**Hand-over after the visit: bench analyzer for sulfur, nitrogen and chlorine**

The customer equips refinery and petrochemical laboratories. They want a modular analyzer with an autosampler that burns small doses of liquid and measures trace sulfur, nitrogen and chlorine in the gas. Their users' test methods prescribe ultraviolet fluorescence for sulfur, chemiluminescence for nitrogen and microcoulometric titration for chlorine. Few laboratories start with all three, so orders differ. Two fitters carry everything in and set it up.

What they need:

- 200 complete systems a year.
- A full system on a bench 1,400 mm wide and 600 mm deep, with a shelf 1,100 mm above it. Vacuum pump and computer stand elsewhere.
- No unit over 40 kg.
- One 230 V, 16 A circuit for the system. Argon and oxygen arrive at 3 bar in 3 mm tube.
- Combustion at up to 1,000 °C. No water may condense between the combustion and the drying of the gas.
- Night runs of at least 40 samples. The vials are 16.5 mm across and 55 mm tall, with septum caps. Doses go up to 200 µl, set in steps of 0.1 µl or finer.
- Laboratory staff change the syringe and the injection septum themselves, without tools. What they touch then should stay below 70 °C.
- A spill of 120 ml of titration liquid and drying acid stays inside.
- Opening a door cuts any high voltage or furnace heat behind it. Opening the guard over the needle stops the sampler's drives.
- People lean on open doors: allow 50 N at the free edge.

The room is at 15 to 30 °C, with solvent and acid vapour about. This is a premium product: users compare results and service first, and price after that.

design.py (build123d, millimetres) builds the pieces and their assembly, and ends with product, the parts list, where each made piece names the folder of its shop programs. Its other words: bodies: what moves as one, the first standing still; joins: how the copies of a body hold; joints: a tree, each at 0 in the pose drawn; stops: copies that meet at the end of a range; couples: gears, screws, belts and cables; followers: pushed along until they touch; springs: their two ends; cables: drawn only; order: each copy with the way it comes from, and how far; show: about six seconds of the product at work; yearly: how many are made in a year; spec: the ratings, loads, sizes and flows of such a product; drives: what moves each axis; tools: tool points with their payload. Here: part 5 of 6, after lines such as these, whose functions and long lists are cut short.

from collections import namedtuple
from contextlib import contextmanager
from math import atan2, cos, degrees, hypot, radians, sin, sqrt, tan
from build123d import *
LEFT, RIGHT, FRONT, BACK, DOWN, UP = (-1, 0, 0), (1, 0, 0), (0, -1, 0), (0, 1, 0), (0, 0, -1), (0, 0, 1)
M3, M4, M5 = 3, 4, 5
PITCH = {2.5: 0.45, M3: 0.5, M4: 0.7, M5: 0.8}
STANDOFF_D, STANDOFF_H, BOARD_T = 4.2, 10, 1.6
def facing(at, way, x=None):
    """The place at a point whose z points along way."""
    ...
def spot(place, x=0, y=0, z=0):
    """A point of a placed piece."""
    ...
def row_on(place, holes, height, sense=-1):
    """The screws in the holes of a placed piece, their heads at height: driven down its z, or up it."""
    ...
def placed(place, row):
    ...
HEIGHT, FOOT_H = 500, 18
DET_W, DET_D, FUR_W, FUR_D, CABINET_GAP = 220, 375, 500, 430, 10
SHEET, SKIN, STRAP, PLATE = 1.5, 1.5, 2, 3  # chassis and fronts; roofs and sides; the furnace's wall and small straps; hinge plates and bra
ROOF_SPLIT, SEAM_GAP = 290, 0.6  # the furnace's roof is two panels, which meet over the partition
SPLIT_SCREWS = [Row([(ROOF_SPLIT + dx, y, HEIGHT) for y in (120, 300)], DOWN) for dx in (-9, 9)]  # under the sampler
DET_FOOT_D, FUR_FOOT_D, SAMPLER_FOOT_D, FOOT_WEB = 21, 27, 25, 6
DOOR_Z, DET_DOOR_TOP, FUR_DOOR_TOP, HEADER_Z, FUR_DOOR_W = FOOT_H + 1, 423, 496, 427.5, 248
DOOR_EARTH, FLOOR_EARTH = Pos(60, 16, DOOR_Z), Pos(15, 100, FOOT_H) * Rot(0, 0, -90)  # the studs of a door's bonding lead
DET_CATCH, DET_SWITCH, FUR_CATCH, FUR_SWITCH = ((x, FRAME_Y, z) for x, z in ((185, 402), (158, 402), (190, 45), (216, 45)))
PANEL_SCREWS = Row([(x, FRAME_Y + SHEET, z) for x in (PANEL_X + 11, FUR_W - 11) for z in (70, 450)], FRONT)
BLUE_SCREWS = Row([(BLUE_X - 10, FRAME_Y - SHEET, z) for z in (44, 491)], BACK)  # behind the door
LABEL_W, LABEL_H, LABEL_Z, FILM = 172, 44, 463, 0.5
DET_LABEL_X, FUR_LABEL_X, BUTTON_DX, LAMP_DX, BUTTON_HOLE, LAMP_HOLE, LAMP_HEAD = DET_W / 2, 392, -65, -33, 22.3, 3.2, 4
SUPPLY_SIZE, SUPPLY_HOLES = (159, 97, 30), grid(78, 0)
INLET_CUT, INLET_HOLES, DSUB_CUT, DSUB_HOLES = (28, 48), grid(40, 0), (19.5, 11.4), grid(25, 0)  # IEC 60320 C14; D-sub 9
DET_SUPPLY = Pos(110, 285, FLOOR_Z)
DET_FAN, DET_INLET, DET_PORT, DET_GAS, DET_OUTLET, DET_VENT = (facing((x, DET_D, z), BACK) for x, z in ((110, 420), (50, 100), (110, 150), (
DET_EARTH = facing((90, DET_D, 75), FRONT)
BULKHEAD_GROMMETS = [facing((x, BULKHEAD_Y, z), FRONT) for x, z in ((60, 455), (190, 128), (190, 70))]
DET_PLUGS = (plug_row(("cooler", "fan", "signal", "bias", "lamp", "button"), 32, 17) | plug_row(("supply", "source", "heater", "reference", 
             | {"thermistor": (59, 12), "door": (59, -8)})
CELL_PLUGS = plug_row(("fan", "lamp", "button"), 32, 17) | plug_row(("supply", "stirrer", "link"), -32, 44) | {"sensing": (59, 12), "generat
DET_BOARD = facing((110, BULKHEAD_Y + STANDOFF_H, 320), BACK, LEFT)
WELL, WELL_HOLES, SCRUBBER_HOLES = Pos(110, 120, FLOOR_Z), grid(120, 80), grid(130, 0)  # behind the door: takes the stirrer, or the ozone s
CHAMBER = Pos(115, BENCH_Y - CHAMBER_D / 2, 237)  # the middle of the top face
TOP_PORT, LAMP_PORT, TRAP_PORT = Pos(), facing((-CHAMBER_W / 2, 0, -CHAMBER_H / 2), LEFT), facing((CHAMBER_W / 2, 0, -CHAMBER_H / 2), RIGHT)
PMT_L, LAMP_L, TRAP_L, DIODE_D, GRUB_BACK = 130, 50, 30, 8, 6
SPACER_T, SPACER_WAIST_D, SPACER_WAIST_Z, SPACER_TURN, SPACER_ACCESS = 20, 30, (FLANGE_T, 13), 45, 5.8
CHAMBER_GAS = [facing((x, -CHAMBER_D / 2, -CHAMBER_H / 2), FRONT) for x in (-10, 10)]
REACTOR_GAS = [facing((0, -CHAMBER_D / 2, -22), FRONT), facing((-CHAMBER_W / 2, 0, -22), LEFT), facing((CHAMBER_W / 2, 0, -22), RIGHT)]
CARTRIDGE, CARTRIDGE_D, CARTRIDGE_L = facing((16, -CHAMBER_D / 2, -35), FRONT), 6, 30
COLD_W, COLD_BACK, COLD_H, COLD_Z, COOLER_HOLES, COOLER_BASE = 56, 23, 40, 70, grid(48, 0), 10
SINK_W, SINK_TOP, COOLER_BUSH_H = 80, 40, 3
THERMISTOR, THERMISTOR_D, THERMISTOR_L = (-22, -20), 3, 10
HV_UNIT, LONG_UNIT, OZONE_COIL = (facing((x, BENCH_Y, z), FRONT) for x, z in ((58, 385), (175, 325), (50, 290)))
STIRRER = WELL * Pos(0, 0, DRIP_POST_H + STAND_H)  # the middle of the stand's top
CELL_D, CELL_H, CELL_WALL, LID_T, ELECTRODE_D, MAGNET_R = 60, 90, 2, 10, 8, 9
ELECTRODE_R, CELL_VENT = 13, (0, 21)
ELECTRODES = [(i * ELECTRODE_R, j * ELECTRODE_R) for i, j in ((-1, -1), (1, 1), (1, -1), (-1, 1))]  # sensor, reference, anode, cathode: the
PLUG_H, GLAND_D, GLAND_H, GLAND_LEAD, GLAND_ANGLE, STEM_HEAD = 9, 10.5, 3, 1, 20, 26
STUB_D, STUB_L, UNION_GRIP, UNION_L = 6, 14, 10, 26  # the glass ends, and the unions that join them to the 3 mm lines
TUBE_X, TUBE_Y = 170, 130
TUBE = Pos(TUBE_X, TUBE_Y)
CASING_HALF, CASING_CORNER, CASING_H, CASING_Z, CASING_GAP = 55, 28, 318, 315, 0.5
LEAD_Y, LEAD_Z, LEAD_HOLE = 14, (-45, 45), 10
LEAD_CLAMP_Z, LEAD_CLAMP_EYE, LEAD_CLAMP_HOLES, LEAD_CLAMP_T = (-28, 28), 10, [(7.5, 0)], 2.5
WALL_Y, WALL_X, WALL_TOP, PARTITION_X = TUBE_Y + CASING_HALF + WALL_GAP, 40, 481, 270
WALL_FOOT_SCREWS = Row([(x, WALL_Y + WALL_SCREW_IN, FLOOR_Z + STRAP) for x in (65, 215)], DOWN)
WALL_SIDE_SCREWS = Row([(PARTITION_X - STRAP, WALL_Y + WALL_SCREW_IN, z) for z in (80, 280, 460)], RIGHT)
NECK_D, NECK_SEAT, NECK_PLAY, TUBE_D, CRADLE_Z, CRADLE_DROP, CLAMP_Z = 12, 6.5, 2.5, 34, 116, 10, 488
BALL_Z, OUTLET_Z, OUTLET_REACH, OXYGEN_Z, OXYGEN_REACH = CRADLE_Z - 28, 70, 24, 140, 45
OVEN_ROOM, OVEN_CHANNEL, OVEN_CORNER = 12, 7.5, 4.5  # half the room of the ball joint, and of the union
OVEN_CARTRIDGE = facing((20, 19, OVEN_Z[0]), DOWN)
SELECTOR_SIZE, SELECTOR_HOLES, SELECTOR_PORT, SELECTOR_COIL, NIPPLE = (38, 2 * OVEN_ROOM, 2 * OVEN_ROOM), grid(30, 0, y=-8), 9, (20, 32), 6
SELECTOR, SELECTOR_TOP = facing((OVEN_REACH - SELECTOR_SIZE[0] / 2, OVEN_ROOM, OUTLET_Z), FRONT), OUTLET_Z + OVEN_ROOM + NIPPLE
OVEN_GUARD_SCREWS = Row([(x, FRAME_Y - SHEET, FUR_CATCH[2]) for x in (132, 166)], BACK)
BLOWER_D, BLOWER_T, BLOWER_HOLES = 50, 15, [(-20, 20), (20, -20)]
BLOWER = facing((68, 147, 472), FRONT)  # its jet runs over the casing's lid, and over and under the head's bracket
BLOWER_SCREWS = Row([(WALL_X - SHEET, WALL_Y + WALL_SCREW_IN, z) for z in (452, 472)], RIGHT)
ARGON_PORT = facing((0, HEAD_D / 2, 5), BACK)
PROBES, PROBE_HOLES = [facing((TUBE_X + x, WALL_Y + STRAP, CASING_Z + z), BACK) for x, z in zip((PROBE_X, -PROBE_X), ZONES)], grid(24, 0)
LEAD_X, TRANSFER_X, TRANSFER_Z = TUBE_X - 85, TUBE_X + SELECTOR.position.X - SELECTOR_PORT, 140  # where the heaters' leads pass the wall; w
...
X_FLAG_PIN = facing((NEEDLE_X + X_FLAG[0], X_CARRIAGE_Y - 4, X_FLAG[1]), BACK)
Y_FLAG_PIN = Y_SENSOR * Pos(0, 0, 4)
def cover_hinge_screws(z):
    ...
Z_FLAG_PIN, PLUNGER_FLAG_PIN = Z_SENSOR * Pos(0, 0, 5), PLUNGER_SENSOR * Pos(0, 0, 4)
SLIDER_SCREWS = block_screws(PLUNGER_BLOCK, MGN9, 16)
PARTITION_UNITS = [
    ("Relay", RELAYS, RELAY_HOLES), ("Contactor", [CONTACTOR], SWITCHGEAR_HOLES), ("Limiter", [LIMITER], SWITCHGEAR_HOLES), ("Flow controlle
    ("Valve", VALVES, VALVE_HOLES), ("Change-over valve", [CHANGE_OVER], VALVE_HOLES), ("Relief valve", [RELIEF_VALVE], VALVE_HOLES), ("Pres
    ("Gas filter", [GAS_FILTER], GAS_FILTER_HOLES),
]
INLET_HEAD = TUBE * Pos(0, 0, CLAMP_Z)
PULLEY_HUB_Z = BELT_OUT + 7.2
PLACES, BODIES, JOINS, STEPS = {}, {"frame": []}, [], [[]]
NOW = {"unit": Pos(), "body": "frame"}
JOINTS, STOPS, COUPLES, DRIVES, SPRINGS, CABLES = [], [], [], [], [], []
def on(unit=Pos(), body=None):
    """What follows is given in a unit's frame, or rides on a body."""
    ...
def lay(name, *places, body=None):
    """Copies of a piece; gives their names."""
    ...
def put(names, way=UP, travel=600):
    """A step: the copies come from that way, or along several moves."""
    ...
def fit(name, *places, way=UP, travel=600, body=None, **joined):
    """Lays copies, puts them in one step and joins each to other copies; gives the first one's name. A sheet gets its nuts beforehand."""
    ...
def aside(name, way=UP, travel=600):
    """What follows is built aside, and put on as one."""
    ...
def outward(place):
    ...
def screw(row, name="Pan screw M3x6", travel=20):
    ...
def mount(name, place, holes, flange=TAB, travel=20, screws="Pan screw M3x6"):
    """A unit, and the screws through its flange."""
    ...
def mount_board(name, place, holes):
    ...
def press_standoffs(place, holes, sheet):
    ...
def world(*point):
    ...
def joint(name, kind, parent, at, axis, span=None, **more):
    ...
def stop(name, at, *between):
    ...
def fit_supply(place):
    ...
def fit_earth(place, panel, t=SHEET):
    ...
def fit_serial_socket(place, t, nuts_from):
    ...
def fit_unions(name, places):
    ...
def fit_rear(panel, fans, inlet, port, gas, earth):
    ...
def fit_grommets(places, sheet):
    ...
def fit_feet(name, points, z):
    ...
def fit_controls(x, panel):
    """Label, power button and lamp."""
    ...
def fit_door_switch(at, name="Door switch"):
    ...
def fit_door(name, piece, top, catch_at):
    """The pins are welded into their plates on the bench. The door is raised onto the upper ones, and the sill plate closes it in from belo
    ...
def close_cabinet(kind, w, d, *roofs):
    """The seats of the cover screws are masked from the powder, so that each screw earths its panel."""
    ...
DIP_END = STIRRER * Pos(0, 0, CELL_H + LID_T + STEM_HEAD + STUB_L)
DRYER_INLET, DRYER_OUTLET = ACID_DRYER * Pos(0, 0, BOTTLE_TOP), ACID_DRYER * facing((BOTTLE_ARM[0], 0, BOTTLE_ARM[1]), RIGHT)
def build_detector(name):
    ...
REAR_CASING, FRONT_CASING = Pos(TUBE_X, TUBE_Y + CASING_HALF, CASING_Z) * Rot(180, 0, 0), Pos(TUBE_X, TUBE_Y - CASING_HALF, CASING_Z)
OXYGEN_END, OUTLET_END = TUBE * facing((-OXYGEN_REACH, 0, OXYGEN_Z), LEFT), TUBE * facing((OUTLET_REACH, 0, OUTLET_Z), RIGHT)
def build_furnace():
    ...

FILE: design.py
def build_furnace_cabinet():
    floor = fit("Furnace floor")
    fit_earth(FLOOR_EARTH, floor)
    wall = fit("Partition", weld=floor)
    frame = fit("Furnace frame", way=FRONT, travel=60, weld=[floor, wall])
    fit("Lintel beam", way=BACK, travel=30, weld=frame)
    back = fit("Furnace back", way=BACK, travel=120, weld=[floor, wall])
    press_standoffs(FUR_BOARD, FUR_BOARD_HOLES, wall)
    fit_grommets(PARTITION_GROMMETS, wall)
    fit_feet("Furnace foot", feet(FUR_W, FUR_D), FOOT_H)
    fit("Blue strip", way=FRONT, travel=60)
    screw(BLUE_SCREWS)
    with aside("front panel", FRONT, 60):
        fit_controls(FUR_LABEL_X, fit("Front panel"))
    screw(PANEL_SCREWS, travel=45)
    mount("Dryer", DRYER, DRYER_HOLES)
    with aside("furnace", [[-30, 0, 0], [0, 0, 600]]):
        build_furnace()
    screw(WALL_FOOT_SCREWS, travel=600)
    screw(WALL_SIDE_SCREWS)
    with aside("blower", LEFT, 80):
        fit("Blower bracket")
        mount("Blower", BLOWER, BLOWER_HOLES, BLOWER_T, screws="Cap screw M3x20")
    screw(BLOWER_SCREWS)
    fit_unions("Gas inlet", GAS_INLETS)
    fit_unions("Gas outlet", FUR_VENTS)
    mount_board("Furnace board", FUR_BOARD, FUR_BOARD_HOLES)
    for name, places, holes in PARTITION_UNITS:
        for place in places:
            mount(name, place, holes, travel=40)
    fit_supply(FUR_SUPPLY)
    fit_rear(back, [(FUR_FAN, 120), (BAY_FAN, 120)], FUR_INLET, FUR_PORT, FUR_GAS, FUR_EARTH)
    fit_door_switch(FUR_SWITCH, "Door interlock")
    fit("Oven guard", way=FRONT, travel=200)
    screw(OVEN_GUARD_SCREWS)
    fit_door("furnace door", "Furnace door", FUR_DOOR_TOP, FUR_CATCH)
    close_cabinet("Furnace", FUR_W, FUR_D, "Furnace roof", "Bay roof")
    for row in SPLIT_SCREWS:
        screw(row, "Cover screw M3x6")
    fit("Roof seal", TUBE * Pos(0, 0, HEIGHT), travel=30, press="Inlet head-1")  # stretched over the head, it shuts the roof's hole against spills


def fit_guide(name, size, place, guide, travel, body, stops=True):
    """A profile rail with its block, and the buffers at its ends."""
    carriage = put(lay(name + " rail", place) + lay(name + " block", place, body=body), outward(place), 30)[1]
    for covered in (False, True):  # the block is slid off the screws under it
        screw(row_on(place, [hole for hole in rail_holes(guide, travel) if (abs(hole[0]) < guide.block_l / 2 + 3) == covered], guide.grip), size)
    STEPS[-1][-1]["aside"] = {carriage: [round(v, 3) for v in spot(place, max(travel, key=abs)) - spot(place)]}
    for (x, y), at in zip(buffers(guide, travel), travel) if stops else ():
        stop(body, at, carriage, fit("Buffer", place * Pos(x, y), way=outward(place), travel=20))


def fit_belt_motor(axis, motor, speed):
    """A stepper and its pulley; gives the pulley."""
    out, back = outward(motor), tuple(-v for v in outward(motor))
    pair = put(lay("Belt stator", motor) + lay("Belt rotor", motor, body=axis + " motor"), back, 30)
    screw(row_on(motor, NEMA17_HOLES, FRAME_T), "Pan screw M3x6")
    with on(body=axis + " motor"):
        pulley = fit("Pulley", motor, way=out, travel=25)
        fit("Set screw M3x5", motor * facing((7, 0, PULLEY_HUB_Z), RIGHT), way=tuple(spot(motor, 1) - spot(motor)), travel=15)
    DRIVES.append({"joint": axis, "by": pair, "rated": 30, "peak": 50, "speed": speed})  # at 1.2 A: 0.32 N m holding, 0.2 running, on a radius of 6.4
    return pulley


def fit_belt(axis, motor, idler, pulley):
    """The idler and the belt; gives the belt."""
    out = outward(motor)
    wheel = put(lay("Idler sleeve", idler) + lay("Idler wheel", idler, body=axis + " idler"), out, 25)[1]
    screw(row_on(idler, [(0, 0)], FRAME_T + 12), "Cap screw M4x18")
    lock = idler * facing((0, 0, 0), DOWN)
    fit("Lock nut M4", lock, way=outward(lock), travel=10)
    belt = lay(axis.upper() + " belt", motor)[0]
    STEPS[-1].append({"put": [belt], "in_place": "wound"})  # a closed belt, slipped over the wheels while they are slack
    for name, place in ((axis + " motor", motor), (axis + " idler", idler)):
        joint(name, "hinge", "frame", spot(place, z=BELT_OUT), out)
    COUPLES.append({"follows": axis + " idler", "drive": axis + " motor", "between": [wheel, pulley], "belt": belt})
    return belt


def grip_belt(axis, pulley, belt, grip):
    """The X grip holds the upper run of a pulley about -y, the Y grip the lower run of one about -x: either slide goes backward as its motor turns forward."""
    COUPLES.append({"follows": axis + " motor", "drive": axis, "ratio": -360 / BELT_LEAD, "between": [pulley, grip], "belt": belt})  # the grip is no wheel: it holds one run of the belt


def fit_screw_drive(name, body, parent, plate, motor, nut, motor_screws, plate_screws, nut_screws, lead, **rating):
    """A stepper with its lead screw and nut is screwed to its plate aside, and let down into the slide; the nut's screws go in from below. Each lot of screws is (row, name)."""
    with aside(body + " drive", UP, 240):
        fit(plate)
        stator_name, lead_screw, nut_name = put(lay(name + " stator", motor) + lay(name + " screw", motor, body=body + " motor") + lay(name + " nut", nut, body=body), UP, 240)
        screw(*motor_screws)
    screw(*plate_screws)
    with on(body=body):
        screw(*nut_screws, travel=35)
    joint(body + " motor", "hinge", parent, spot(motor), UP)
    COUPLES.append({"follows": body + " motor", "drive": body, "ratio": -360 / lead, "between": [lead_screw, nut_name], "unit": True})
    DRIVES.append({"joint": body, "by": [stator_name, lead_screw], **rating})


def build_syringe_carriage():
    carriage = fit("Z carriage")
    fit("Dowel 3x12", Z_FLAG_PIN, way=BACK, travel=20, press=carriage)
    fit("Dowel 3x12", *[facing(at, FRONT) for at in HOLDER_DOWELS.points], way=FRONT, travel=20, press=carriage)
    fit_guide("Plunger", "Cap screw M3x8", PLUNGER_BLOCK, MGN9, PLUNGER_RANGE, "plunger")
    mount("Home sensor", PLUNGER_SENSOR, SENSOR_HOLES, SENSOR_BASE)
    with on(body="plunger"):
        with aside("slider", FRONT, 40):
            fit("Dowel 3x12", PLUNGER_FLAG_PIN, way=BACK, travel=20, press=fit("Plunger slider"))
        screw(SLIDER_SCREWS, "Cap screw M3x16")
    fit("Nut arm", way=BACK, travel=60)
    screw(NUT_ARM_SCREWS, "Cap screw M3x16")
    fit_screw_drive("Plunger", "plunger", "z", "Carriage head", PLUNGER_MOTOR, PLUNGER_NUT, (row_on(PLUNGER_MOTOR, NEMA11_HOLES, HEAD_T), "Cap screw M2.5x8"), (HEAD_SCREWS, "Cap screw M3x10"),
                    (row_on(PLUNGER_NUT, PLUNGER_NUT_HOLES, -SLIDER_H, 1), "Cap screw M3x30"), PLUNGER_LEAD, rated=20, peak=55, speed=20)
    with aside("syringe holder", FRONT, 80):
        fit("Holder arm")
        holder = fit("Syringe holder", way=FRONT, travel=20)
        screw(BED_SCREWS, "Cap screw M3x20", 30)  # tightened with the rib clocked square to the arm
        fit("Flange fork", travel=20)
        screw(FORK_SCREWS, "Cap screw M3x8")
    screw(HOLDER_SCREWS, "Cap screw M3x12")
    return holder


def build_syringe_head(holder):
    """The syringe goes in from the front, and only screws that the fingers turn hold it."""
    ledge, (knob, pivot) = POCKET_Z[0], LATCH_SCREWS
    collar = fit("Collar", Pos(*LONG_ROD, ledge) * Rot(0, 0, -90), way=LEFT, travel=30, body="foot")
    with on(body="foot"), aside("foot", DOWN, 300):
        foot = fit("Vial foot")
        fit("Long rod", Pos(*LONG_ROD, FOOT_Z), travel=20, glue=foot)  # retaining compound, cured with both rods in a jig
        fit("Short rod", Pos(*SHORT_ROD, FOOT_Z), travel=20, glue=foot)
    fit("Set screw M3x4", facing((LONG_ROD[0] - ROD_D / 2 - 4, LONG_ROD[1], ledge + COLLAR_H / 2), LEFT), way=LEFT, travel=20, body="foot")
    spring = fit("Foot spring", Pos(*LONG_ROD, ledge + COLLAR_H), travel=200)
    fit("Spring seat", travel=60)
    screw(SEAT_SCREWS)
    fit("Clamp block", Pos(-JAW_X, 0), Pos(JAW_X, 0), way=FRONT, travel=30)
    screw(JAW_KNOBS, "Thumb screw M3x16", 30)
    put(lay("Syringe barrel") + lay("Syringe plunger", body="plunger"), FRONT, 40)
    with aside("latch", FRONT, 20):
        fit("Latch pad", way=BACK, travel=20, glue=fit("Latch bar"))
    screw(pivot, "Thumb screw M3x6")
    screw(knob, "Latch knob")
    with on(body="plunger"):
        screw(BUTTON_SCREW, "Thumb screw M3x6")
    joint("plunger", "slide", "z", (0, CARRIAGE_Y - 6, PLUNGER_Z), UP, PLUNGER_RANGE)
    joint("foot", "slide", "z", (*LONG_ROD, ledge), UP, FOOT_RANGE)
    stop("foot", FOOT_RANGE[0], collar, holder)
    stop("foot", FOOT_RANGE[1], foot, holder)
    SPRINGS.append({"copy": spring, "from": ["foot", world(*LONG_ROD, ledge + COLLAR_H)], "to": ["z", world(*LONG_ROD, SPRING_TOP)]})


def build_tower():
    fit("Cable bush", facing((SPINE_CABLE_HOLE[0], SPINE_Y, SPINE_CABLE_HOLE[1]), FRONT), way=FRONT, travel=20, snap=fit("Spine"))
    fit_guide("Z", "Cap screw M3x8", Z_BLOCK, MGN12, Z_RANGE, "z")
    mount("Home sensor", Z_SENSOR, SENSOR_HOLES, SENSOR_BASE)
    mount("Junction", JUNCTION, JUNCTION_HOLES)
    mount("Cable clamp", SPINE_CLAMP, CLAMP_HOLES, CLAMP_T, screws="Pan screw M3x8")
    with on(body="z"):
        with aside("syringe carriage", FRONT, 100):
            holder = build_syringe_carriage()
        screw(block_screws(Z_BLOCK, MGN12, 8), "Cap screw M3x8")  # tightened with the syringe's bed clocked true to the rail
    fit_screw_drive("Z", "z", "x", "Z motor bracket", Z_MOTOR, Z_NUT, (row_on(Z_MOTOR, NEMA17_HOLES, FRAME_T), "Pan screw M3x6"), (Z_BRACKET_SCREWS, "Cap screw M3x8"),
                    (row_on(Z_NUT, Z_NUT_HOLES, NUT_ARM_Z[0] - NUT_ARM_Z[1], 1), "Cap screw M3x14"), Z_LEAD, rated=60, peak=180, speed=60)
    with on(body="z"):
        build_syringe_head(holder)
    joint("z", "slide", "x", (0, SPINE_Y - 8, Z_BLOCK_Z), UP, Z_RANGE, after={"x": X_INLET, "y": Y_RANGE[1]})


def clad_tower():
    hinges = [Pos(*COVER_AXIS, z) for z in COVER_HINGE_Z]
    with aside("tower front", [[0, -14, 0], [0, 0, 345]]):
        fit("Tower front")
        catch = fit("Cover catch", *[facing((COVER_CATCH_X, SEAM_Y, z), FRONT) for z in COVER_CATCH_Z], way=FRONT, travel=20)
        fit("Cover switch", facing((COVER_CATCH_X, SEAM_Y, COVER_SWITCH_Z), FRONT), way=FRONT, travel=30)
        fit("Cover switch nut", facing((COVER_CATCH_X, SEAM_Y + SHEET, COVER_SWITCH_Z), BACK), way=BACK, travel=30)
        with on(body="tower cover"), aside("tower cover", FRONT, 60):
            cover = fit("Tower cover")
            fit("Catch block", *[Pos(0, 0, z) for z in COVER_CATCH_Z], way=BACK, travel=40, glue=cover)  # solvent cement, as for the hinge blocks; the cover is then annealed
            fit("Hinge block", *[Pos(0, 0, z) * HINGE_WALL for z in COVER_HINGE_Z], way=BACK, travel=40, glue=cover)
            strike = fit("Cover strike", *[Pos(0, 0, z) * STRIKE for z in COVER_CATCH_Z], way=BACK, travel=20)
            for place, z in zip(hinges, COVER_HINGE_Z):
                hinge = put(lay("Cover hinge base", place, body="x") + lay("Cover hinge leaf", place), [[-10, 0.6, 0], [0, 50, 0]])
                screw(placed(Pos(0, 0, z) * HINGE_WALL, LEAF_SCREWS), "Pan screw M3x8")
        for z in COVER_HINGE_Z:
            screw(cover_hinge_screws(z))
    screw(SHELL_SCREWS[0], "Cover screw M3x6")
    screw(TOWER_TAB_SCREW)
    fit("Tower shell", way=RIGHT, travel=120)
    screw(SHELL_SCREWS[1], "Cover screw M3x8")
    joint("tower cover", "hinge", "x", (*COVER_AXIS, COVER_BELLY_Z), UP, (0, COVER_SWING), holds_by=[catch, strike])
    stop("tower cover", 0, strike, catch)
    stop("tower cover", COVER_SWING, *hinge)


KEY_BOARD = KEYPAD * Pos(0, 0, -KEY_BOARD_DROP - BOARD_T)


def build_control_box():
    out, back = outward(KEYPAD), tuple(-v for v in outward(KEYPAD))
    box = fit("Control box")
    console = fit("Console", KEYPAD, travel=40, weld=box)  # tack welds, inside
    fit("Standoff M3x8", *[KEYPAD * facing((x, y, 0), DOWN) for x, y in KEY_BOARD_HOLES], way=out, travel=20, press=console)
    fit("Keypad overlay", KEYPAD, way=out, travel=20, glue=console)
    fit("Sampler label", way=FRONT, travel=20, glue=box)
    with aside("keypad", [[round(5 * v, 3) for v in back], [0, 100, 0]]):
        laminate = fit("Key board", KEY_BOARD)
        for name, points in (("Dark key", DARK_KEYS), ("White key", WHITE_KEYS), ("Key lamp", KEY_LAMPS), ("Display", [(0, DISPLAY_V)])):
            fit(name, *[KEY_BOARD * Pos(x, y, BOARD_T) for x, y in points], way=out, travel=20, solder=laminate)
    screw(row_on(KEY_BOARD, KEY_BOARD_HOLES, 0, 1))


def load_rack():
    floor_z = TRAY_TOP + RACK_T
    rack = fit("Rack")
    floor = fit("Rack floor", way=DOWN, travel=40, weld=rack)  # spot welds
    for kind, points in (("Sample", VIALS[: LOADED_COLUMNS * VIAL_ROWS]), ("Rinse", RINSE_VIALS)):
        places = [Pos(x, y, floor_z) for x, y in points]
        fit(kind + " vial", *places, travel=60, rests=floor)
        fit(kind + " cap", *places, travel=20)
    return floor

def build_sampler():
    """The screws of guides, drives and carriages are set with thread locker."""
    fit("Spill grommet", INLET_HOLE, travel=20, snap=fit("Deck"))
    fit("Centring ring", INLET_HOLE, way=DOWN, travel=20)
    fit("Wide washer", *[INLET_HOLE * Pos(x, y, DECK_T) for x, y in RING_HOLES], travel=20)
    screw(row_on(INLET_HOLE, RING_HOLES, DECK_T + RING_WASHER[1]), "Pan screw M3x10")
    fit_feet("Sampler foot", SAMPLER_FEET, 0)
    fit_supply(SAMPLER_SUPPLY)
    for place in Y_BLOCKS:
        fit_guide("Y", "Cap screw M3x8", place, MGN9, Y_RANGE, "y", stops=place is Y_BLOCKS[1])
    mount("Home sensor", Y_SENSOR, SENSOR_HOLES, SENSOR_BASE)
    with on(body="y"):
        with aside("tray", UP, 40):
            tray = fit("Tray")
            fit("Dowel 3x12", Y_FLAG_PIN, way=DOWN, travel=20, press=tray)
            fit("Dowel 3x10", *[Pos(x, y, TRAY_Z) for x, y in RACK_PINS], travel=20, press=tray)
            y_grip = fit("Belt grip", Y_GRIP, way=LEFT, travel=20)
            screw(grip_screws(Y_GRIP), "Cap screw M3x12")
        for place in Y_BLOCKS:
            screw(block_screws(place, MGN9, 6))
    with aside("y drive", UP, 80):
        fit("Y motor bracket")
        pulley = fit_belt_motor("y", Y_MOTOR, 100)
    screw(Y_MOTOR_FOOT, "Pan screw M3x8")
    fit("Y idler bracket", travel=60)
    screw(Y_IDLER_FOOT, "Pan screw M3x8")
    grip_belt("y", pulley, fit_belt("y", Y_MOTOR, Y_IDLER, pulley), y_grip)
    with aside("x frame", UP, 200):
        frame = fit("X frame")
        press_standoffs(DRIVER_BOARD, DRIVER_BOARD_HOLES, frame)
        for place in X_BLOCKS:
            fit_guide("X", "Cap screw M3x8", place, MGN12, X_RANGE, "x", stops=place is X_BLOCKS[1])
        mount("Home sensor", X_SENSOR, SENSOR_HOLES, SENSOR_BASE)
        pulley = fit_belt_motor("x", X_MOTOR, 200)
        belt = fit_belt("x", X_MOTOR, X_IDLER, pulley)
        with on(body="x"):  # the grip slides edgewise over the belt as the carriage goes on
            with aside("x carriage", FRONT, 40):
                fit("Dowel 3x12", X_FLAG_PIN, way=BACK, travel=20, press=fit("X carriage"))
                x_grip = fit("Belt grip", X_GRIP, way=BACK, travel=20)
                screw(grip_screws(X_GRIP), "Cap screw M3x12")
            for place in X_BLOCKS:
                screw(block_screws(place, MGN12, 6), "Cap screw M3x6")
            fit("Cable arm", travel=20)
            fit("Cable guard", travel=30)
            screw(CABLE_ARM_SCREWS, "Pan screw M3x10")
            mount("Cable clamp", ARM_CLAMP, CLAMP_HOLES, CLAMP_T, screws="Pan screw M3x8")
        grip_belt("x", pulley, belt, x_grip)
    screw(X_FRAME_SCREWS, "Cap screw M3x8")
    mount_board("Driver board", DRIVER_BOARD, DRIVER_BOARD_HOLES)
    fit("Cable shelf", way=BACK, travel=60)
    screw(SHELF_SCREWS)
    mount("Cable clamp", SHELF_CLAMP, CLAMP_HOLES, CLAMP_T, screws="Pan screw M3x8")
    with aside("housing", [[0, -24, 0], [0, 0, 220]]):
        housing = fit("Housing")
        for strip in ("Slot strip", "Tunnel strip"):
            fit(strip, way=BACK, travel=20, weld=housing)  # spot welds
    for row in HOUSING_SCREWS:
        screw(row, "Cover screw M3x6")
    fit_serial_socket(SAMPLER_PORT, DECK_T, [[-15, 0, 0], [0, 0, 15], [0, 100, 0]])
    with aside("sampler back", BACK, 80):
        fit_earth(SAMPLER_EARTH, fit("Sampler back"))
        mount("Mains inlet", SAMPLER_INLET, INLET_HOLES, travel=80)
    screw(BACK_SCREWS)
    joint("x", "slide", "frame", (NEEDLE_X, X_FRAME_Y - 8, X_BELT_Z), RIGHT, X_RANGE)
    joint("y", "slide", "frame", (sum(Y_RAIL_X) / 2, Y_BLOCK_Y, TRAY_Z - 4), BACK, Y_RANGE)
    with on(TOWER, "x"):
        with aside("tower", FRONT, 200):
            build_tower()
        screw(TONGUE_SCREWS, "Cap screw M4x16")
        clad_tower()
    with aside("side member", UP, 100):
        fit("Member wall", way=DOWN, travel=80, weld=fit("Side member"))  # spot welds
    screw(MEMBER_SCREWS, "Cover screw M3x6")
    with aside("control box", FRONT, 300):
        build_control_box()
    screw(BOX_SCREWS, "Cover screw M3x6")
    screw(BOX_FOOT_SCREW, "Cover screw M3x6")
    with on(body="y"):
        with aside("rack", [[0, 0, 4.5], [0, -200, 0]]):
            JOINS.append([load_rack(), tray, "rests"])


X_INLET = INLET_HOLE.position.X - NEEDLE_X
DETECTORS = {name: Pos(-k * (DET_W + CABINET_GAP), 0, 0) for k, name in ((1, "chlorine"), (2, "nitrogen"), (3, "sulfur"))}
with aside("furnace cabinet"):
    build_furnace_cabinet()
for detector, place in DETECTORS.items():
    with on(place), aside(detector + " cabinet", FRONT):
        build_detector(detector)
with on(SAMPLER), aside("sampler", UP, 60):
    build_sampler()
JOINS.extend([f"Sampler foot-{k + 1}", "Furnace roof-1" if spot(SAMPLER, *at).X < ROOF_SPLIT else "Bay roof-1", "rests"] for k, at in enumerate(SAMPLER_FEET))


# Wiring and gas lines. Each cabinet has its own mains inlet (switch, filter, fuse: T10 A in the furnace, T2 A elsewhere), an earth stud and a 24 V 6.5 A supply;
# its board makes 5 V 0.5 A from that. Each door is bonded to its floor. Each board has an RS-485 link at its D-sub socket.
# The line runs from the computer's adapter, which biases it and has one 120 ohm terminator, past the four cabinets to the sampler, which has the other; in the cabinets it lies behind an open solder jumper.
# Mains cords, link cables, the computer, the vacuum pump, the hoses to the fume duct and the ties that hold the leads are left out
# Furnace: mains -> contactor -> a solid-state relay for each zone -> terminal block (live, link, neutral) -> two 115 V half shells in series, 2.6 A a zone.
#   The contactor's coil (24 V 0.2 A) is fed through the door's coded interlock and the limiter, so either cuts the heat; the limiter reads the second junction of both probes.
#   Both casings and the wall have an earth stud and a lead of 1.5 mm2 to the inlet's stud. The heaters' leads are clamped at the casing, those of the swinging half at the wall too.
#   On the board's 24 V, fused at 6.3 A: four valves and three flow controllers (0.13 A each), two fans (0.2 A each), the inlet's blower (0.1 A), the heated lines to the two dryers (1.5 A)
#   and the cartridge of the outlet's oven (1.7 A), each under its own thermostat: 4.9 A in all.
#   A relay on the board (24 V 5 A) feeds the heated lines and the cartridge; its coil (0.02 A) too is fed through the door's interlock, so the open door cuts them.
#   Both probes go to its converter. The pressure sensor (5 V) has the gas shut off at 0.2 bar; the relief valve opens at 0.3 bar.
# Sulfur and nitrogen: the door switch feeds the 24 V of the flash lamp's or the ozone supply (0.8 A) and of the multiplier's supply (0.1 A). Further outputs for the cooler (1.7 A), which holds
#   its thermistor at 5 C, the cartridge (0.8 A) and the fans of cabinet and cooler (0.1 A each). The front button wakes the board.
# Chlorine: the stirrer (0.15 A) and the fan on 24 V; sensor and reference electrode through electrometers and a difference amplifier on an 18-bit converter;
#   0 to 2.6 mA or 0 to 20 microamperes from the anode, held at 19 V, to the cathode, through up to 6.8 kilohms (8.6 at 2 mA), measured as it flows.
# Sampler: four chopper drivers on 24 V, set to 1.2 A for X, Y and Z and 0.6 A for the plunger; four home sensors, keys and display on 5 V.
#   The stop key, an open tower cover or a broken lead trips a latch that disables the drivers until a key starts them again.
#   The tower hangs on a flat cable of 14 cores (0.14 mm2, for 2 A and continuous flexing) that rolls from the cable arm onto the shelf behind the X frame, the Z carriage on two that roll beside it.
LIVE, NEUTRAL, EARTH, HOT = ((2.5, colour + " rubber") for colour in ("brown", "blue", "green and yellow", "black"))  # single cores; the heaters' leads are sleeved in glass braid
POWER, SIGNAL, PROBE, HIGH = ((4, colour + " rubber") for colour in ("black", "grey", "white", "red"))  # sheathed, of two cores or more; HIGH is silicone for 10 kV, with shrouded plugs
THIN, FLEX, RIBBON = (2.5, "grey rubber"), (1.4, "grey plastic"), (RIBBON_T, "grey plastic")
HOSE, HEATED, TRANSFER = (3, "white plastic"), (6, "black rubber"), (8, "black rubber")  # PTFE tube, bare or in a sleeve heated to 120 C; the long one, 30 W, is lagged more thickly


def cable(kind, *runs):
    """A cable from corner to corner, each rounded. A run is a point, a list of points, or the body that the next ones lie on; the last run is taken backward."""
    (d, finish), body, corners = kind, "frame", []
    for run in (*runs[:-1], runs[-1][::-1]):
        if isinstance(run, str):
            body = run
        else:
            corners += [(body, spot(NOW["unit"], *point)) for point in (run if isinstance(run, list) else [run])]
    ways = [(b - a).normalized() for (_, a), (_, b) in zip(corners, corners[1:])]
    through = [(*corners[0], ways[0])]
    for (body, point), a, b in zip(corners[1:], ways, ways[1:]):
        cut = 3.2 * d * tan(radians(a.get_angle(b)) / 2)
        through += [(body, point - a * cut, a), (body, point + b * cut, b)] if cut > 0.2 else [(body, point, a)]
    CABLES.append({"d": d, "finish": finish, "through": [[body, [round(v, 2) for v in point], [round(v, 3) for v in way]] for body, point, way in (*through, (*corners[-1], ways[-1]))]})


def flat_cable(*runs):
    """A flat cable, drawn by its two outer cores"""
    for side in (-0.8, 0.8):
        with on(Pos(side, side, side)):
            cable(FLEX, *runs)


def end(place, x=0, y=0, z=0, out=20, way=UP):
    """A terminal on a unit, and the point to which its lead stands off."""
    return [spot(place, x, y, z), spot(place, *(Vector(x, y, z) + Vector(way) * out))]


def via(grommet, slot, sense=1, reach=20):
    """Through a grommet in one of eight places round its bore: from its flange's side, or toward it."""
    return [spot(grommet * Rot(0, 0, 45 * slot), 6.8, 0, z) for z in (reach, -reach)][::sense]


def amid(grommet, sense=1, x=0, y=0, reach=20):
    """Through the middle of a grommet, or at x, y from it."""
    return [spot(grommet, x, y, z) for z in (reach, -reach)][::sense]


def supply_end(place, k):
    return end(place, SUPPLY_SIZE[0] / 2 - 7, (-36, -27, -18, 27)[k], SUPPLY_SIZE[2] - 12, 28)


def inlet_end(place, k, out=14):
    return end(place, (8, 0, -8)[k], 0, -45, -out)


def lug_end(earth, x, out=20, t=SHEET):
    return end(earth, x, 0, t + 4, out)


def fan_end(place, size):
    return end(place, 0, size / 2, -14, way=BACK)


def outlet_end(place):
    return end(place, z=-16, out=-20)


def wire_cabinet(door, plug, inlet, earth, supply, port, x):
    """What all cabinets have: the earth, the board's supply and its link. Gives the ends at the button and the lamp."""
    cable(EARTH, inlet_end(inlet, 2), lug_end(earth, 9.5, 53))
    cable(EARTH, lug_end(earth, 12.5), supply_end(supply, 2))
    cable(EARTH, door, lug_end(DOOR_EARTH, 11, 125), (44, 16, 150), (44, 16, 115), "frame", (44, 46, 85), (21, 46, 70), lug_end(FLOOR_EARTH, 11, 30))  # a loop for the door's swing
    cable(POWER, supply_end(supply, 3), plug("supply"))
    cable(SIGNAL, end(port, z=-10, out=-20), plug("link"))
    return (end(Pos(x + dx, 0, LABEL_Z), 0, y - FILM, 0, 60 - y, BACK) for dx, y in ((BUTTON_DX, 34), (LAMP_DX, 10)))


def union_end(place, out=20):
    return end(place, z=UNION_L - UNION_GRIP, out=out)


def switch_end(at):
    return end(facing(at, BACK), z=20)


def wire_detector(name):
    (upper, lower, lowest), plugs = BULKHEAD_GROMMETS, CELL_PLUGS if name == "chlorine" else DET_PLUGS
    plug = lambda key, dy=0: end(DET_BOARD, plugs[key][0], plugs[key][1] + dy, BOARD_T, 35)
    button, lamp = wire_cabinet(name + " door", plug, DET_INLET, DET_EARTH, DET_SUPPLY, DET_PORT, DET_LABEL_X)
    cable(SIGNAL, button, via(upper, 4), plug("button"))
    cable(SIGNAL, lamp, via(upper, 2), plug("lamp"))
    cable(SIGNAL, fan_end(DET_FAN, 80), plug("fan"))
    for k, kind in enumerate((LIVE, NEUTRAL)):
        cable(kind, inlet_end(DET_INLET, k, 14 + 6 * k), supply_end(DET_SUPPLY, k))
    if name == "chlorine":
        cable(SIGNAL, end(STIRRER, 0, 14, -50, 30, BACK), via(lower, 6), plug("stirrer"))
        for k, (x, y) in enumerate(ELECTRODES):
            cable(SIGNAL, end(STIRRER, x, y, CELL_H + LID_T + STEM_HEAD, 20 + 8 * (x < 0)), (170 + 6 * k, STIRRER.position.Y + y, 241 + 8 * (x < 0)), via(lower, k), plug(("sensing", "generator")[k // 2], 2.5 * (k % 2) - 1.25))
        cable(HOSE, end(STIRRER, *CELL_VENT, CELL_H + LID_T + 11), (150, 172, 215), via(lower, 5), outlet_end(DET_OUTLET))
        cable(HOSE, union_end(DRYER_OUTLET, 14), (114, 166, 290), union_end(DIP_END, 39))
        return
    lift = SPACER_T * (name == "nitrogen")
    socket = lambda x: end(CHAMBER, x, 0, PMT_L + 8 + lift, 45 - x - lift)
    cable(SIGNAL, switch_end(DET_SWITCH), (120, 110, 445), via(upper, 3), plug("door"))
    cable(SIGNAL, end(HV_UNIT, 0, 15, 20, 40), via(upper, 6), plug("bias"))
    cable(HIGH, end(HV_UNIT, 0, -15, 20, 45), (90, 125, 428), socket(-8))
    cable(SIGNAL, socket(8), via(upper, 0), plug("signal"))
    if name == "sulfur":
        cable(POWER, end(LONG_UNIT, 0, -55, 48), (200, 122, 160), via(lower, 2), plug("source"))
        cable(HIGH, end(LONG_UNIT, 0, 55, 48, 35), (60, 107, 300), (7, 121, 205), end(CHAMBER * LAMP_PORT, z=LAMP_L + 8, out=15))
        cable(SIGNAL, end(CHAMBER * TRAP_PORT, z=TRAP_L + 4), via(lower, 3), plug("reference"))
    else:
        saddle = CHAMBER * Pos(0, 0, COLD_Z)
        cable(POWER, end(OZONE_COIL, 0, -20, 62, 35), (70, 93, 160), via(lower, 2), plug("source"))
        cable(HIGH, end(OZONE_COIL, 0, 20, 62), (50, 108, 392), (175, 108, 392), end(LONG_UNIT, 0, 35, 36, 46))
        cable(SIGNAL, end(saddle * COOLER, 0, SINK_W / 2, 7, 85, BACK), via(upper, 1), plug("cooler"))
        cable(SIGNAL, end(saddle * COOLER, -20, SINK_W / 2, SINK_TOP + 12, 70, BACK), amid(upper), plug("fan", 2))
        cable(THIN, end(saddle, *THERMISTOR, COLD_H + 2, 70), via(upper, 5), plug("thermistor"))
        cable(SIGNAL, end(CHAMBER * CARTRIDGE, z=2), (150, 104, 160), via(lower, 3), plug("heater"))
        cable(HOSE, end(LONG_UNIT, 0, -69, 21, 14, FRONT), end(CHAMBER * REACTOR_GAS[2], z=11, out=25))
        cable(HOSE, end(CHAMBER * REACTOR_GAS[0], 12, 0, 6, 30, RIGHT), (175, 140, 160), via(lower, 1), outlet_end(DET_VENT))
        cable(HOSE, end(CHAMBER * REACTOR_GAS[1], z=11), (12, 150, 160), end(WELL, -59, 0, 36, 39, LEFT))
        cable(HOSE, end(WELL, 59, 0, 36, 20, RIGHT), via(lowest, 2), outlet_end(DET_OUTLET))  # from the scrubber on to the vacuum pump


def wire_furnace():
    (top, mains, rear, _), (below, middle, _) = PARTITION_GROMMETS, WALL_GROMMETS
    plug = lambda key, out=35: end(FUR_BOARD, *FUR_PLUGS[key], BOARD_T, out)
    high = lambda key: plug(key, 110)  # over the units on the partition
    across = lambda slot: [*via(rear, slot, -1), (392, 300 + 2 * slot, 284 + 3 * slot)]
    button, lamp = wire_cabinet("furnace door", high, FUR_INLET, FUR_EARTH, FUR_SUPPLY, FUR_PORT, FUR_LABEL_X)
    cable(SIGNAL, button, plug("button"))
    cable(SIGNAL, lamp, plug("lamp"))
    cable(SIGNAL, fan_end(BAY_FAN * Rot(0, 0, 180), 120), high("bay fan"))
    cable(SIGNAL, fan_end(FUR_FAN * Rot(0, 0, 180), 120), via(top, 0, -1), plug("fan"))
    cable(SIGNAL, end(BLOWER, 0, -BLOWER_D / 2, BLOWER_T / 2, 20, FRONT), (WALL_X - 14, 160, 427), (WALL_X - 14, 250, 430), via(top, 6, -1), plug("blower"))
    cable(POWER, end(TUBE * OVEN_CARTRIDGE, z=2, out=18), (222, 171, 34), via(below, 3), (200, 310, 270), amid(rear, -1), (392, 300, 275), plug("outlet", 120))
    for k, (x, d) in enumerate(((TRANSFER_X, TRANSFER[0]), (TRANSFER_X + 2 * SELECTOR_PORT, HEATED[0]))):  # the two heated lines are fed at the selector
        cable(POWER, end(Pos(x, TUBE_Y), 0, d / 2, SELECTOR_TOP + 8, 18, BACK), amid(below, 1, 4.2 * k - 2.1), (205 + 4 * k, 300, 255), amid(rear, -1, 4.5, 4 * k - 2), (396, 296, 272 + 4 * k), plug("line", 110 + 6 * k))
    cable(SIGNAL, switch_end(FUR_SWITCH), (227, 120, 30), (227, 171, 30), via(below, 5), (200, 300, 270), across(0), high("door"))
    for k, kind in enumerate((LIVE, NEUTRAL)):
        cable(kind, inlet_end(FUR_INLET, k), supply_end(FUR_SUPPLY, k))
        cable(kind, inlet_end(FUR_INLET, k, 30), end(CONTACTOR, 12 - 24 * k, -27, 78, 30))
    cable(SIGNAL, end(CONTACTOR, 0, 0, 74, 40), high("contactor"))
    cable(POWER, end(LIMITER, 7, 28, 90, 30), high("limiter"))
    cable(SIGNAL, end(TUBE * SELECTOR, 0, -SELECTOR_COIL[0] / 2, 44, 24, FRONT), (237, 171, 36), via(below, 7), (195, 305, 280), across(1), high("valve 3"))
    cable(SIGNAL, end(PRESSURE_SENSOR, z=58), (192, 320, 290), across(3), high("pressure"))
    cable(SIGNAL, end(CHANGE_OVER, z=58, out=62), high("valve 4"))
    cable(PROBE, end(PROBES[0], -2, 0, 20, 30), across(6), high("probe 1"))
    cable(PROBE, end(PROBES[0], 2, 0, 20), across(7), end(LIMITER, -7, -28, 90, 45))
    cable(PROBE, end(PROBES[1], -2, 0, 20, 30), via(top, 3, -1), plug("probe 2"))
    cable(PROBE, end(PROBES[1], 2, 0, 20), via(top, 2, -1), (402, 228, 480), (402, 300, 200), end(LIMITER, -7, 28, 90, 28))
    for k, (relay, terminal) in enumerate(zip(RELAYS, TERMINALS)):
        cable(SIGNAL, end(relay, 0, 22, 64), plug(f"relay {k + 1}", 74))
        cable(LIVE, end(CONTACTOR, 12, 26 + 2 * k, 78, 30 + 4 * k), end(relay, -14, -22, 64, 30))
        cable(LIVE, end(relay, 14, -22, 64), (355, 225, 243), via(mains, 2 * k), end(terminal, TERMINAL_POLES[0], -2, 18))
        cable(NEUTRAL, end(CONTACTOR, -12, 26 + 2 * k, 78, 30 + 4 * k), via(mains, 4 + 2 * k), end(terminal, TERMINAL_POLES[2], -2, 18, 28))
        sense, eye = 2 * k - 1, CASING_HALF + LEAD_CLAMP_EYE
        for half, (body, side) in enumerate((("furnace half", -1), ("frame", 1))):
            for core, apart in enumerate((-1.3, 1.3)):  # the front shell lies between live and link, the rear one between link and neutral
                shell = [spot(TUBE, -x, side * LEAD_Y + apart, CASING_Z + z) for x, z in ((CASING_HALF - 5.5, LEAD_Z[k]), (eye, LEAD_Z[k]), (eye, 12 * sense), (eye + 22 - apart * side, 12 * sense))]
                slack = [(LEAD_X - dx - apart, WALL_Y - y, CASING_Z + z * sense) for dx, y, z in ((16, 45, 52), (0, LEAD_CLAMP_EYE, 52), (0, LEAD_CLAMP_EYE, 6.6), (0, -20, 6.6))]  # a loop for the swing
                way = amid(middle, 1, 5 * apart, 1.4 * sense) if half else slack
                cable(HOT, body, shell, "frame", way, end(terminal, TERMINAL_POLES[half + core], 2 - 4 * half * (1 - core), 18, 20 + 4 * core))
    for k, (body, casing) in enumerate((("furnace half", FRONT_CASING), ("frame", REAR_CASING))):
        cable(EARTH, body, lug_end(casing * CASING_EARTH, 11, 40 - 22 * k), "frame", amid(middle, 1, 2.8 * k - 1.4, reach=24 - 4 * k), lug_end(WALL_EARTH, 9.5 + 3 * k, 20 - 6 * k, STRAP))
    cable(EARTH, lug_end(WALL_EARTH, 11, 40, STRAP), amid(mains, -1), (385, 240, 235), (385, 380, 110), lug_end(FUR_EARTH, 11, 36))
    for k, unit in enumerate(FLOW_CONTROLLERS):
        cable(SIGNAL, end(unit, z=100), high(f"flow {k + 1}"))
    for k, valve in enumerate(VALVES):
        cable(SIGNAL, end(valve, z=58, out=62), high(f"valve {k + 1}"))


def port(unit, reach, y=0, out=14):
    """A gas port at one side of a valve or a flow controller."""
    return end(unit, reach, y, PORT_H, out if reach > 0 else -out, RIGHT)


def pipe_furnace():
    """The inner tube gets argon, and oxygen to burn it clean; the outer tube gets oxygen past the relief valve and the pressure sensor. The wet gas stays hot until it is dried."""
    (top, _, rear, front), below = PARTITION_GROMMETS, WALL_GROMMETS[0]
    (argon, oxygen), (inner, outer, ozone), purge = VALVES, FLOW_CONTROLLERS, DRYER_D / 2 + NIPPLE
    for valve, inlet in zip(VALVES, GAS_INLETS):
        cable(HOSE, end(inlet, z=-16, out=-12), port(valve, 16, out=12))
    for unit, side in ((outer, 1), (ozone, -1)):
        cable(HOSE, port(oxygen, -16, side * VALVE_OUTLET, 10), port(unit, 41, out=10))
    cable(HOSE, port(oxygen, -16), (340, 325, 372), (340, 345, 310), port(CHANGE_OVER, -16, VALVE_OUTLET))
    cable(HOSE, port(argon, -16, -VALVE_OUTLET), (348, 325, 430), (348, 345, 290), port(CHANGE_OVER, -16, -VALVE_OUTLET))
    cable(HOSE, port(CHANGE_OVER, 16), (356, 390, 315), (356, 322, 440), port(inner, 41, out=11))
    cable(HOSE, port(inner, -41, out=24), (312, 205, 460), via(top, 4, reach=24), (215, 221, CLAMP_Z + 5), end(INLET_HEAD * ARGON_PORT, z=11, out=45))
    cable(HOSE, port(outer, -41), (320, 215, 395), (320, 215, 300), via(rear, 4, reach=30), (235, 255, 230), port(RELIEF_VALVE, 16, out=19))
    cable(HOSE, port(RELIEF_VALVE, -16), port(PRESSURE_SENSOR, 16))
    cable(HOSE, port(PRESSURE_SENSOR, -16, out=16), (225, 400, 160), (WALL_X - 14, 260, OXYGEN_Z), union_end(OXYGEN_END, 83))
    cable(HOSE, end(RELIEF_VALVE, z=58), outlet_end(FUR_VENTS[1]))
    cable(HOSE, port(argon, -16, VALVE_OUTLET), (312, 325, 482), (312, 150, 482), via(front, 0, reach=16), end(DRYER, purge, PURGE_PORTS[1], purge, 14, RIGHT))
    cable(HOSE, end(DRYER, purge, PURGE_PORTS[0], purge, 16, RIGHT), (246, 112, 135), via(below, 1), outlet_end(FUR_VENTS[0]))
    cable(HOSE, union_end(OUTLET_END, 2), end(TUBE * SELECTOR, -SELECTOR_SIZE[0] / 2 - NIPPLE, 0, OVEN_ROOM, 2, LEFT))
    cable(HEATED, end(Pos(TRANSFER_X + 2 * SELECTOR_PORT, TUBE_Y), z=SELECTOR_TOP, out=12), end(Pos(DRYER_X, DRYER_Y), z=DRYER.position.Z - DRYER_L / 2 - NIPPLE, out=-10))
    cable(HOSE, end(DRYER, 0, DRYER_L / 2 + NIPPLE, purge, 24, BACK), (262, 90, 358), (256, 72, 165), end(GAS_FILTER, 0, 24, 31, 14, BACK))

def pipe_detectors():
    """The selector sends the burnt gas by a heated line, a check valve and the acid dryer to the titration cell, or through dryer, filter and sulfur cell to the nitrogen cell's tee; oxygen goes to the ozone tube.
    Each of the nitrogen cell's two orifices draws 0.3 l/min, and the furnace gives 0.5 l/min or more."""
    chlorine, nitrogen, sulfur = DETECTORS.values()
    (upper, lower, _), below = BULKHEAD_GROMMETS, WALL_GROMMETS[0]
    leave = lambda slot, y: [*via(FUR_GAS, slot, -1), spot(FUR_GAS * Rot(0, 0, 45 * slot), 6.8, 0, y)][::2]
    enter = lambda unit, slot, y: [spot(unit * DET_GAS * Rot(0, 0, 45 * slot), 6.8, 0, z) for z in (y, -20)]
    behind, filtered = FUR_D - DET_D, end(GAS_FILTER, 0, -24, 31, 54, FRONT)
    cable(TRANSFER, [(TRANSFER_X, TUBE_Y, z) for z in (SELECTOR_TOP, TRANSFER_Z)], (TRANSFER_X, WALL_Y + 50, TRANSFER_Z), spot(FUR_GAS, z=-50), spot(FUR_GAS, z=36),
          [spot(chlorine * DET_GAS, z=z) for z in (behind + 36, -55)], amid(chlorine * upper, -1, reach=85)[0], spot(chlorine * upper, z=40), union_end(chlorine * DRYER_INLET, 50))
    cable(HOSE, filtered, (232, 171, 27), via(below, 6), (70, 330, 190), leave(2, 18), enter(sulfur, 2, behind + 18), via(sulfur * lower, 5, -1), spot(sulfur, 150, 101, 150),
          end(sulfur * CHAMBER * CHAMBER_GAS[1], z=11))
    cable(HOSE, end(sulfur * CHAMBER * CHAMBER_GAS[0], z=11), spot(sulfur, 130, 95, 150), via(sulfur * lower, 4), outlet_end(sulfur * DET_OUTLET))
    cable(HOSE, end(sulfur * DET_OUTLET, z=14, out=16), enter(nitrogen, 4, 30), via(nitrogen * lower, 5, -1), spot(nitrogen, 160, 95, 150), end(nitrogen * CHAMBER * REACTOR_GAS[0], z=11))
    cable(HOSE, port(FLOW_CONTROLLERS[2], -41), (330, 215, 350), (330, 225, 295), via(PARTITION_GROMMETS[2], 5, reach=36), (120, 330, 230), leave(6, 18), enter(nitrogen, 6, behind + 18), spot(nitrogen, 180, 260, 440),
          via(nitrogen * upper, 7, -1), end(nitrogen * LONG_UNIT, 0, 69, 21, 45, BACK))


def wire_sampler():
    plug = lambda key, out=30: end(DRIVER_BOARD, *DRIVER_PLUGS[key], BOARD_T, out)
    wall = lambda at, dx, dz, before=15: [(at[0] + dx, X_FRAME_Y + y, at[1] + dz) for y in (-before, 28)]
    for k, kind in enumerate((LIVE, NEUTRAL)):
        cable(kind, inlet_end(SAMPLER_INLET, k, 10), (424 - 8 * k, 238, 48), supply_end(SAMPLER_SUPPLY, k))
    cable(EARTH, inlet_end(SAMPLER_INLET, 2), lug_end(SAMPLER_EARTH, 9.5, 53))
    cable(EARTH, lug_end(SAMPLER_EARTH, 12.5), wall(X_FRAME_WINDOW, 14, 0)[::-1], supply_end(SAMPLER_SUPPLY, 2))
    cable(POWER, supply_end(SAMPLER_SUPPLY, 3), wall(X_FRAME_WINDOW, -8, -4), plug("supply"))
    cable(POWER, end(KEY_BOARD, *KEY_PLUG, out=-22), (395, 192, 52), wall(X_FRAME_WINDOW, -14, 7), plug("keys", 38))
    cable(SIGNAL, end(SAMPLER_PORT, z=-10, out=-15), (400, 295, 22), plug("link", 44))
    cable(POWER, end(X_MOTOR, 0, -NEMA17_W / 2, -30, 16, FRONT), plug("x motor"))
    cable(POWER, end(Y_MOTOR, z=-NEMA17_L, out=-18), plug("y motor", 40))
    cable(SIGNAL, end(X_SENSOR, -12.5, 0, 2.3, 14, LEFT), (335, 218, 56), wall(X_FRAME_WINDOW, -3, 10, 22), plug("x sensor", 50))
    cable(SIGNAL, end(Y_SENSOR, 0, 3.5, 2.3, 155, BACK), (330, 220.5, DECK_T + 2.3), wall(X_FRAME_WINDOW, -1, -10, 20), plug("y sensor", 55))
    spine, channel, over, under = (at + RIBBON_T / 2 for at in (NEEDLE_Y + SPINE_Y + SPINE_T, CHANNEL_Z, ARM_TOP, SHELF_Z + SHEET))
    radius, (plug_x, plug_y) = (over - under) / 2, DRIVER_PLUGS["tower"]
    for edge in (RIBBON_T - RIBBON_W) / 2, (RIBBON_W - RIBBON_T) / 2:  # the tower's flat cable is drawn by its two outer cores, and its fold as a corner
        x, y = LOOP_X + edge, LOOP_Y - edge
        roll = [(ARM_END + radius * sin(radians(a)), y, under + radius * (1 + cos(radians(a)))) for a in range(0, 181, 30)]
        cable(RIBBON, "x", end(TOWER * JUNCTION, edge, 12, 14, 6), (x, spine + 19, 210), [(x, *at) for at in ((spine, 200), (spine, channel), (RISER_Y, channel), (RISER_Y, over))], (x, y, over), roll[:4],
              "frame", roll[4:], (SHELF_X[0] - 10, y, under), (SHELF_X[0] - 10, y, 95), end(DRIVER_BOARD, plug_x + edge, plug_y, BOARD_T, 30 - edge))
    with on(TOWER):
        junction = lambda y, out: end(JUNCTION, 0, y, 14, out)
        hole = lambda dx, dz: [(SPINE_CABLE_HOLE[0] + dx, y, SPINE_CABLE_HOLE[1] + dz) for y in (SPINE_Y - 7, SPINE_Y + 30)]
        cable(POWER, "x", end(Z_MOTOR, -NEMA17_W / 2, 0, -25, 27, LEFT), junction(-12, 20))
        flat_cable("x", end(Z_SENSOR, -12.5, 0, 1.7, 6, LEFT), hole(0, 2), junction(-3, 10))
        flat_cable("z", end(PLUNGER_MOTOR, -NEMA11_W / 2, 0, -22, 53, LEFT), (-44, PLUNGER_SCREW_Y, 200), "x", (-44, SPINE_Y - 7, 200), hole(-2, -1), junction(0, 14))
        flat_cable("z", end(PLUNGER_SENSOR, -12.5, 0, 1.7, 5, LEFT), (-41, 58, 235), (-41, 58, 170), "x", (-41, SPINE_Y - 7, 170), hole(1.5, -1), junction(3, 18))  # 275 long; 216 at the stroke's foot
        cable(THIN, "x", end(facing((COVER_CATCH_X, SEAM_Y, COVER_SWITCH_Z), BACK), z=12, out=16), (COVER_CATCH_X, 135, COVER_SWITCH_Z), junction(-9, 26))


wire_furnace()
pipe_furnace()
for detector, place in DETECTORS.items():
    with on(place):
        wire_detector(detector)
pipe_detectors()
with on(SAMPLER):
    wire_sampler()


def made(name, material, finish, **more):
    return {"folder": name.lower().replace(" ", "_"), "material": material, "finish": finish, **more}


def thread(d, z0, z1, centres=((0, 0),), male=False, pitch=None):
    return [{"male": male, "d": d, "pitch": pitch or PITCH[d], "from": [x, y, z0], "to": [x, y, z1]} for x, y in centres]


def unit(name, finish, grams, material=None, threads=None):
    return {"bought": name, "finish": finish, "grams": grams, **({"material": material} if material else {}), **({"threads": threads} if threads else {})}


CHARCOAL, SLATE, PALE, BLACK, ALU = "#2b2d31 paint", "#8892a6 paint", "#dedbd6 paint", "#18181a plastic", "aluminium 6061-T6"
MADE = [
    ("galvanised steel DX51D", "zinc steel", ["Detector floor", "Detector back", "Bulkhead", "Stay", "Optics guard", "Furnace floor", "Furnace back", "Partition", "Sampler back", "Cable arm", "Cable shelf", "Blower bracket"]),
    ("steel DC01", CHARCOAL, ["Detector frame", "Furnace frame", "Lintel beam", "Detector door", "Window door", "Furnace door", "Mesh", "Header", "Front panel", "Side member", "Member wall", "Control box", "Console"]),
    ("steel DC01", "#4a4d55 paint", ["Detector roof", "Detector side", "Furnace roof", "Bay roof", "Furnace side"]),
    ("steel DC01", "#1450b8 paint", ["Blue strip"]),
    ("steel DC01", SLATE, ["Housing", "Slot strip", "Tunnel strip"]),
    ("steel DC01", PALE, ["Rack", "Rack floor"]),
    ("steel DC01", "blackened steel", ["Furnace wall"]),
    ("stainless steel 304", "blackened steel", ["Casing", "Spring seat"]),
    ("steel DC01", "zinc steel", ["Deck", "X frame", "Y motor bracket", "Y idler bracket", "Z motor bracket"]),
    ("aluminium 5052-H32", "#4a4d55 paint", ["Tower shell"]),
    ("aluminium 5052-H32", "#161618 paint", ["Tower front"]),
    ("aluminium 5052-H32", "aluminium", ["Head bracket"]),
    ("stainless steel 304", "stainless steel", ["Sill plate", "Lintel plate", "Heat screen", "Screen bracket", "Heater clip", "Tube bracket", "Stirrer stand", "Stirrer bracket", "Latch bar", "Flange fork", "Long rod", "Short rod",
                                                "Pivot pin", "Dryer stand", "Dryer apron", "Oven guard"]),
    (ALU, "aluminium", ["Optical bench", "Cold block", "X carriage", "Tray", "Spine", "Nut arm", "Carriage head", "Plunger slider", "Holder arm", "Clamp block", "Vial foot", "Magnet hub", "Centring ring",
                        "Outlet oven", "Oven lid"]),
    (ALU, "black anodised aluminium", ["Fluorescence chamber", "Reaction chamber", "Multiplier housing", "Lamp housing", "Light trap", "Z carriage", "Syringe holder"]),
    ("PP", "#3a3c42 plastic", ["Drip tray"]),
    ("PTFE", "white plastic", ["Cell lid", "Seal ring"]),
    ("foam", "black rubber", ["Jacket foot", "Jacket ring", "Jacket saddle"]),
    ("acetal (POM)", "white plastic", ["Cell holder"]),
    ("acetal (POM)", BLACK, ["Thermal spacer"]),
    ("phenolic laminate", BLACK, ["Cap knob"]),
    ("PA12", BLACK, ["Belt grip", "Cable guard", "Cable clamp"]),
    ("PET", "#3a3c42 plastic", ["Label", "Badge", "Keypad overlay", "Sampler label"]),
    ("acrylic", "#2c1614 translucent plastic", ["Amber pane"]),
    ("acrylic", "#050508 clear", ["Tower cover"]),
    ("acrylic", "#50505a clear", ["Hinge block", "Catch block"]),
    ("FR4", "green plastic", ["Detector board", "Coulometer board", "Furnace board", "Driver board", "Key board"]),
]
STANDARD = {
    **{f"Pan screw M3x{n}": f"ISO7045 M3x{n}" for n in (6, 8, 10)}, "Pan screw M4x35": "ISO7045 M4x35", **{f"Cap screw {size}": f"ISO4762 {size}" for size in ("M2.5x8", "M4x16", "M4x18", "M5x16")},
    "Clinch nut M3": "CLINCH M3", "Clinch nut M5": "CLINCH M5", "Lock nut M4": "ISO4035 M4",
    **{f"Cap screw M3x{n}": f"ISO4762 M3x{n}" for n in (6, 8, 10, 12, 14, 16, 20, 30)}, **{f"Set screw M3x{n}": f"ISO4026 M3x{n}" for n in (4, 5, 8, 16)},
    "Nut M3": "ISO4032 M3", "Nut M4": "ISO4032 M4", "Nut M10": "ISO4035 M10", "Dowel 3x10": "ISO2338 3x10", "Dowel 3x12": "ISO2338 3x12", "Magnet": "MAGNET 6x3",
    "Standoff M3x8": "STANDOFF M3x8", "Standoff M3x10": "STANDOFF M3x10", "Earth stud": "STUD M4x12",
}
STEPPER = "stepper motor NEMA 17, 1.8 deg, 0.4 N m, 1.5 A"
Z_ACTUATOR, PLUNGER_ACTUATOR = "stepper motor NEMA 17, 1.5 A, with lead screw Tr8x4 and nut with tapped flange", "stepper motor NEMA 11, 0.67 A, with lead screw Tr5x2 and anti-backlash nut with tapped flange"
BUTTON, IDLER, SYRINGE = "push button 22 mm, latching, with 5 V ring light", "idler pulley GT2, 20 teeth, with ball bearings and sleeve", "gastight syringe 250 microlitres, PTFE tip"
COVER_HINGE = "concealed stainless stop hinge 38 mm, 100 deg"
STUD = thread(M3, 0, -4, male=True)
BOUGHT = {
    **{f"Cover screw M3x{n}": {"bought": f"ISO7045 M3x{n}", "finish": "blackened steel"} for n in (6, 8)},
    **{f"Thumb screw M3x{n}": unit(f"knurled thumb screw M3x{n}", "stainless steel", grams, "stainless steel 303", thread(M3, 0, -n, male=True)) for n, grams in ((6, 3), (16, 3.5), (20, 3.7))},
    "Latch knob": unit("star knob 14 mm with M3x8 stud", "stainless steel", 4.5, "stainless steel 303", thread(M3, 0, -8, male=True)),
    "Latch pad": unit("self-adhesive silicone pad 7 x 14 x 1.2", "black rubber", 0.1, "silicone"),
    "Stirrer post": unit("stainless spacer 5.3 x 10 x 10", "stainless steel", 4.5, "stainless steel 316"),
    **{f"{name} foot": unit(f"rubber foot {d} x {h} with steel washer", "black rubber", 9, "rubber") for name, d, h in (("Detector", DET_FOOT_D, FOOT_H), ("Furnace", FUR_FOOT_D, FOOT_H), ("Sampler", SAMPLER_FOOT_D, SAMPLER_FOOT_H))},
    "Cable bush": unit("nylon snap bush 13 x 11", BLACK, 0.4, "PA6"),
    "Nylon washer": unit("nylon shim washer 6.2 x 12 x 1", "white plastic", 0.1, "PA6"),
    "Wide washer": unit("wide washer 3.2 x 12 x 1", "stainless steel", 0.8, "stainless steel 304"),
    "Insulating bush": unit("nylon spacer 3.2 x 7 x 3", "white plastic", 0.1, "PA6"),
    "Grommet": unit("silicone grommet 25 x 19", "black rubber", 2, "silicone"),
    "Spill grommet": unit("FKM grommet 56 x 50", "black rubber", 7, "rubber FKM"),
    "Roof seal": unit("FKM flat seal 43.5 x 64 x 2", "black rubber", 6, "rubber FKM"),
    "Buffer": unit("rubber buffer 8 x 9.5 with M3 stud", "black rubber", 1, threads=STUD),
    "Door catch": unit("magnetic door catch 14 mm, 15 N, with M3 stud", BLACK, 12, threads=STUD),
    "Cover catch": unit("magnetic catch 9 mm, 3 N, with M3 stud", "blackened steel", 3, threads=STUD),
    "Cover switch": unit("plunger switch M8, closed when pressed, 24 V 0.5 A, 0.5 N, 2 mm of overtravel", BLACK, 4, threads=thread(COVER_SWITCH_D, 0, -12, male=True, pitch=1)),
    "Cover switch nut": unit("panel nut M8x1", "nickel", 1, threads=thread(COVER_SWITCH_D, 0, 2.5, pitch=1)),
    "Cover strike": unit("steel strike disc 8 mm with M3 stud", "blackened steel", 0.6, threads=STUD),
    "Cover hinge base": unit(COVER_HINGE, "blackened steel", 50, "stainless steel 304", threads=[{"male": False, "d": M3, "pitch": PITCH[M3], "from": [x, SEAM_Y - COVER_AXIS[1], z], "to": [x, SEAM_Y - COVER_AXIS[1] - 7, z]} for x, z in COVER_HINGE_HOLES]),
    "Cover hinge leaf": unit(COVER_HINGE, "stainless steel", 16, "stainless steel 304"),
    "Casing hinge base": unit("stainless stop hinge 36 mm, 90 deg", "stainless steel", 22, "stainless steel 304"),
    "Casing hinge leaf": unit("stainless stop hinge 36 mm, 90 deg", "stainless steel", 18, "stainless steel 304"),
    "Casing catch": unit("magnetic catch for 350 C, samarium cobalt, 30 N", "stainless steel", 38, "stainless steel 304"),
    "Casing strike": unit("strike block 36 mm", "stainless steel", 38, "stainless steel 430"),
    "Heater": unit("ceramic fibre half-shell heater 44 x 157 with a 35 mm vestibule, 115 V 300 W, 1100 C, for an external limiter", "#e8e2d4 paint", 530, "ceramic"),
    "Neck plug": unit("ceramic fibre tube plug 34 x 12, with a 12 mm hole", "#e8e2d4 paint", 4, "ceramic"),
    "Lead bush": unit("steatite lead-through bush 10 x 7", "white plastic", 1, "ceramic"),
    "Lead clamp": unit("steatite cable clamp for two sleeved cores", "white plastic", 2, "ceramic"),
    "Casing spacer": unit("steatite spacer 3.4 x 10 x 6", "white plastic", 1, "ceramic"),
    "Tube lagging": unit("ceramic fibre sleeve 50 x 35 x 39, slotted", "#e8e2d4 paint", 11, "ceramic"),
    "Oven cartridge": unit("cartridge heater 6 x 30, 24 V 40 W, with 130 C thermostat and thermal fuse", "stainless steel", 6),
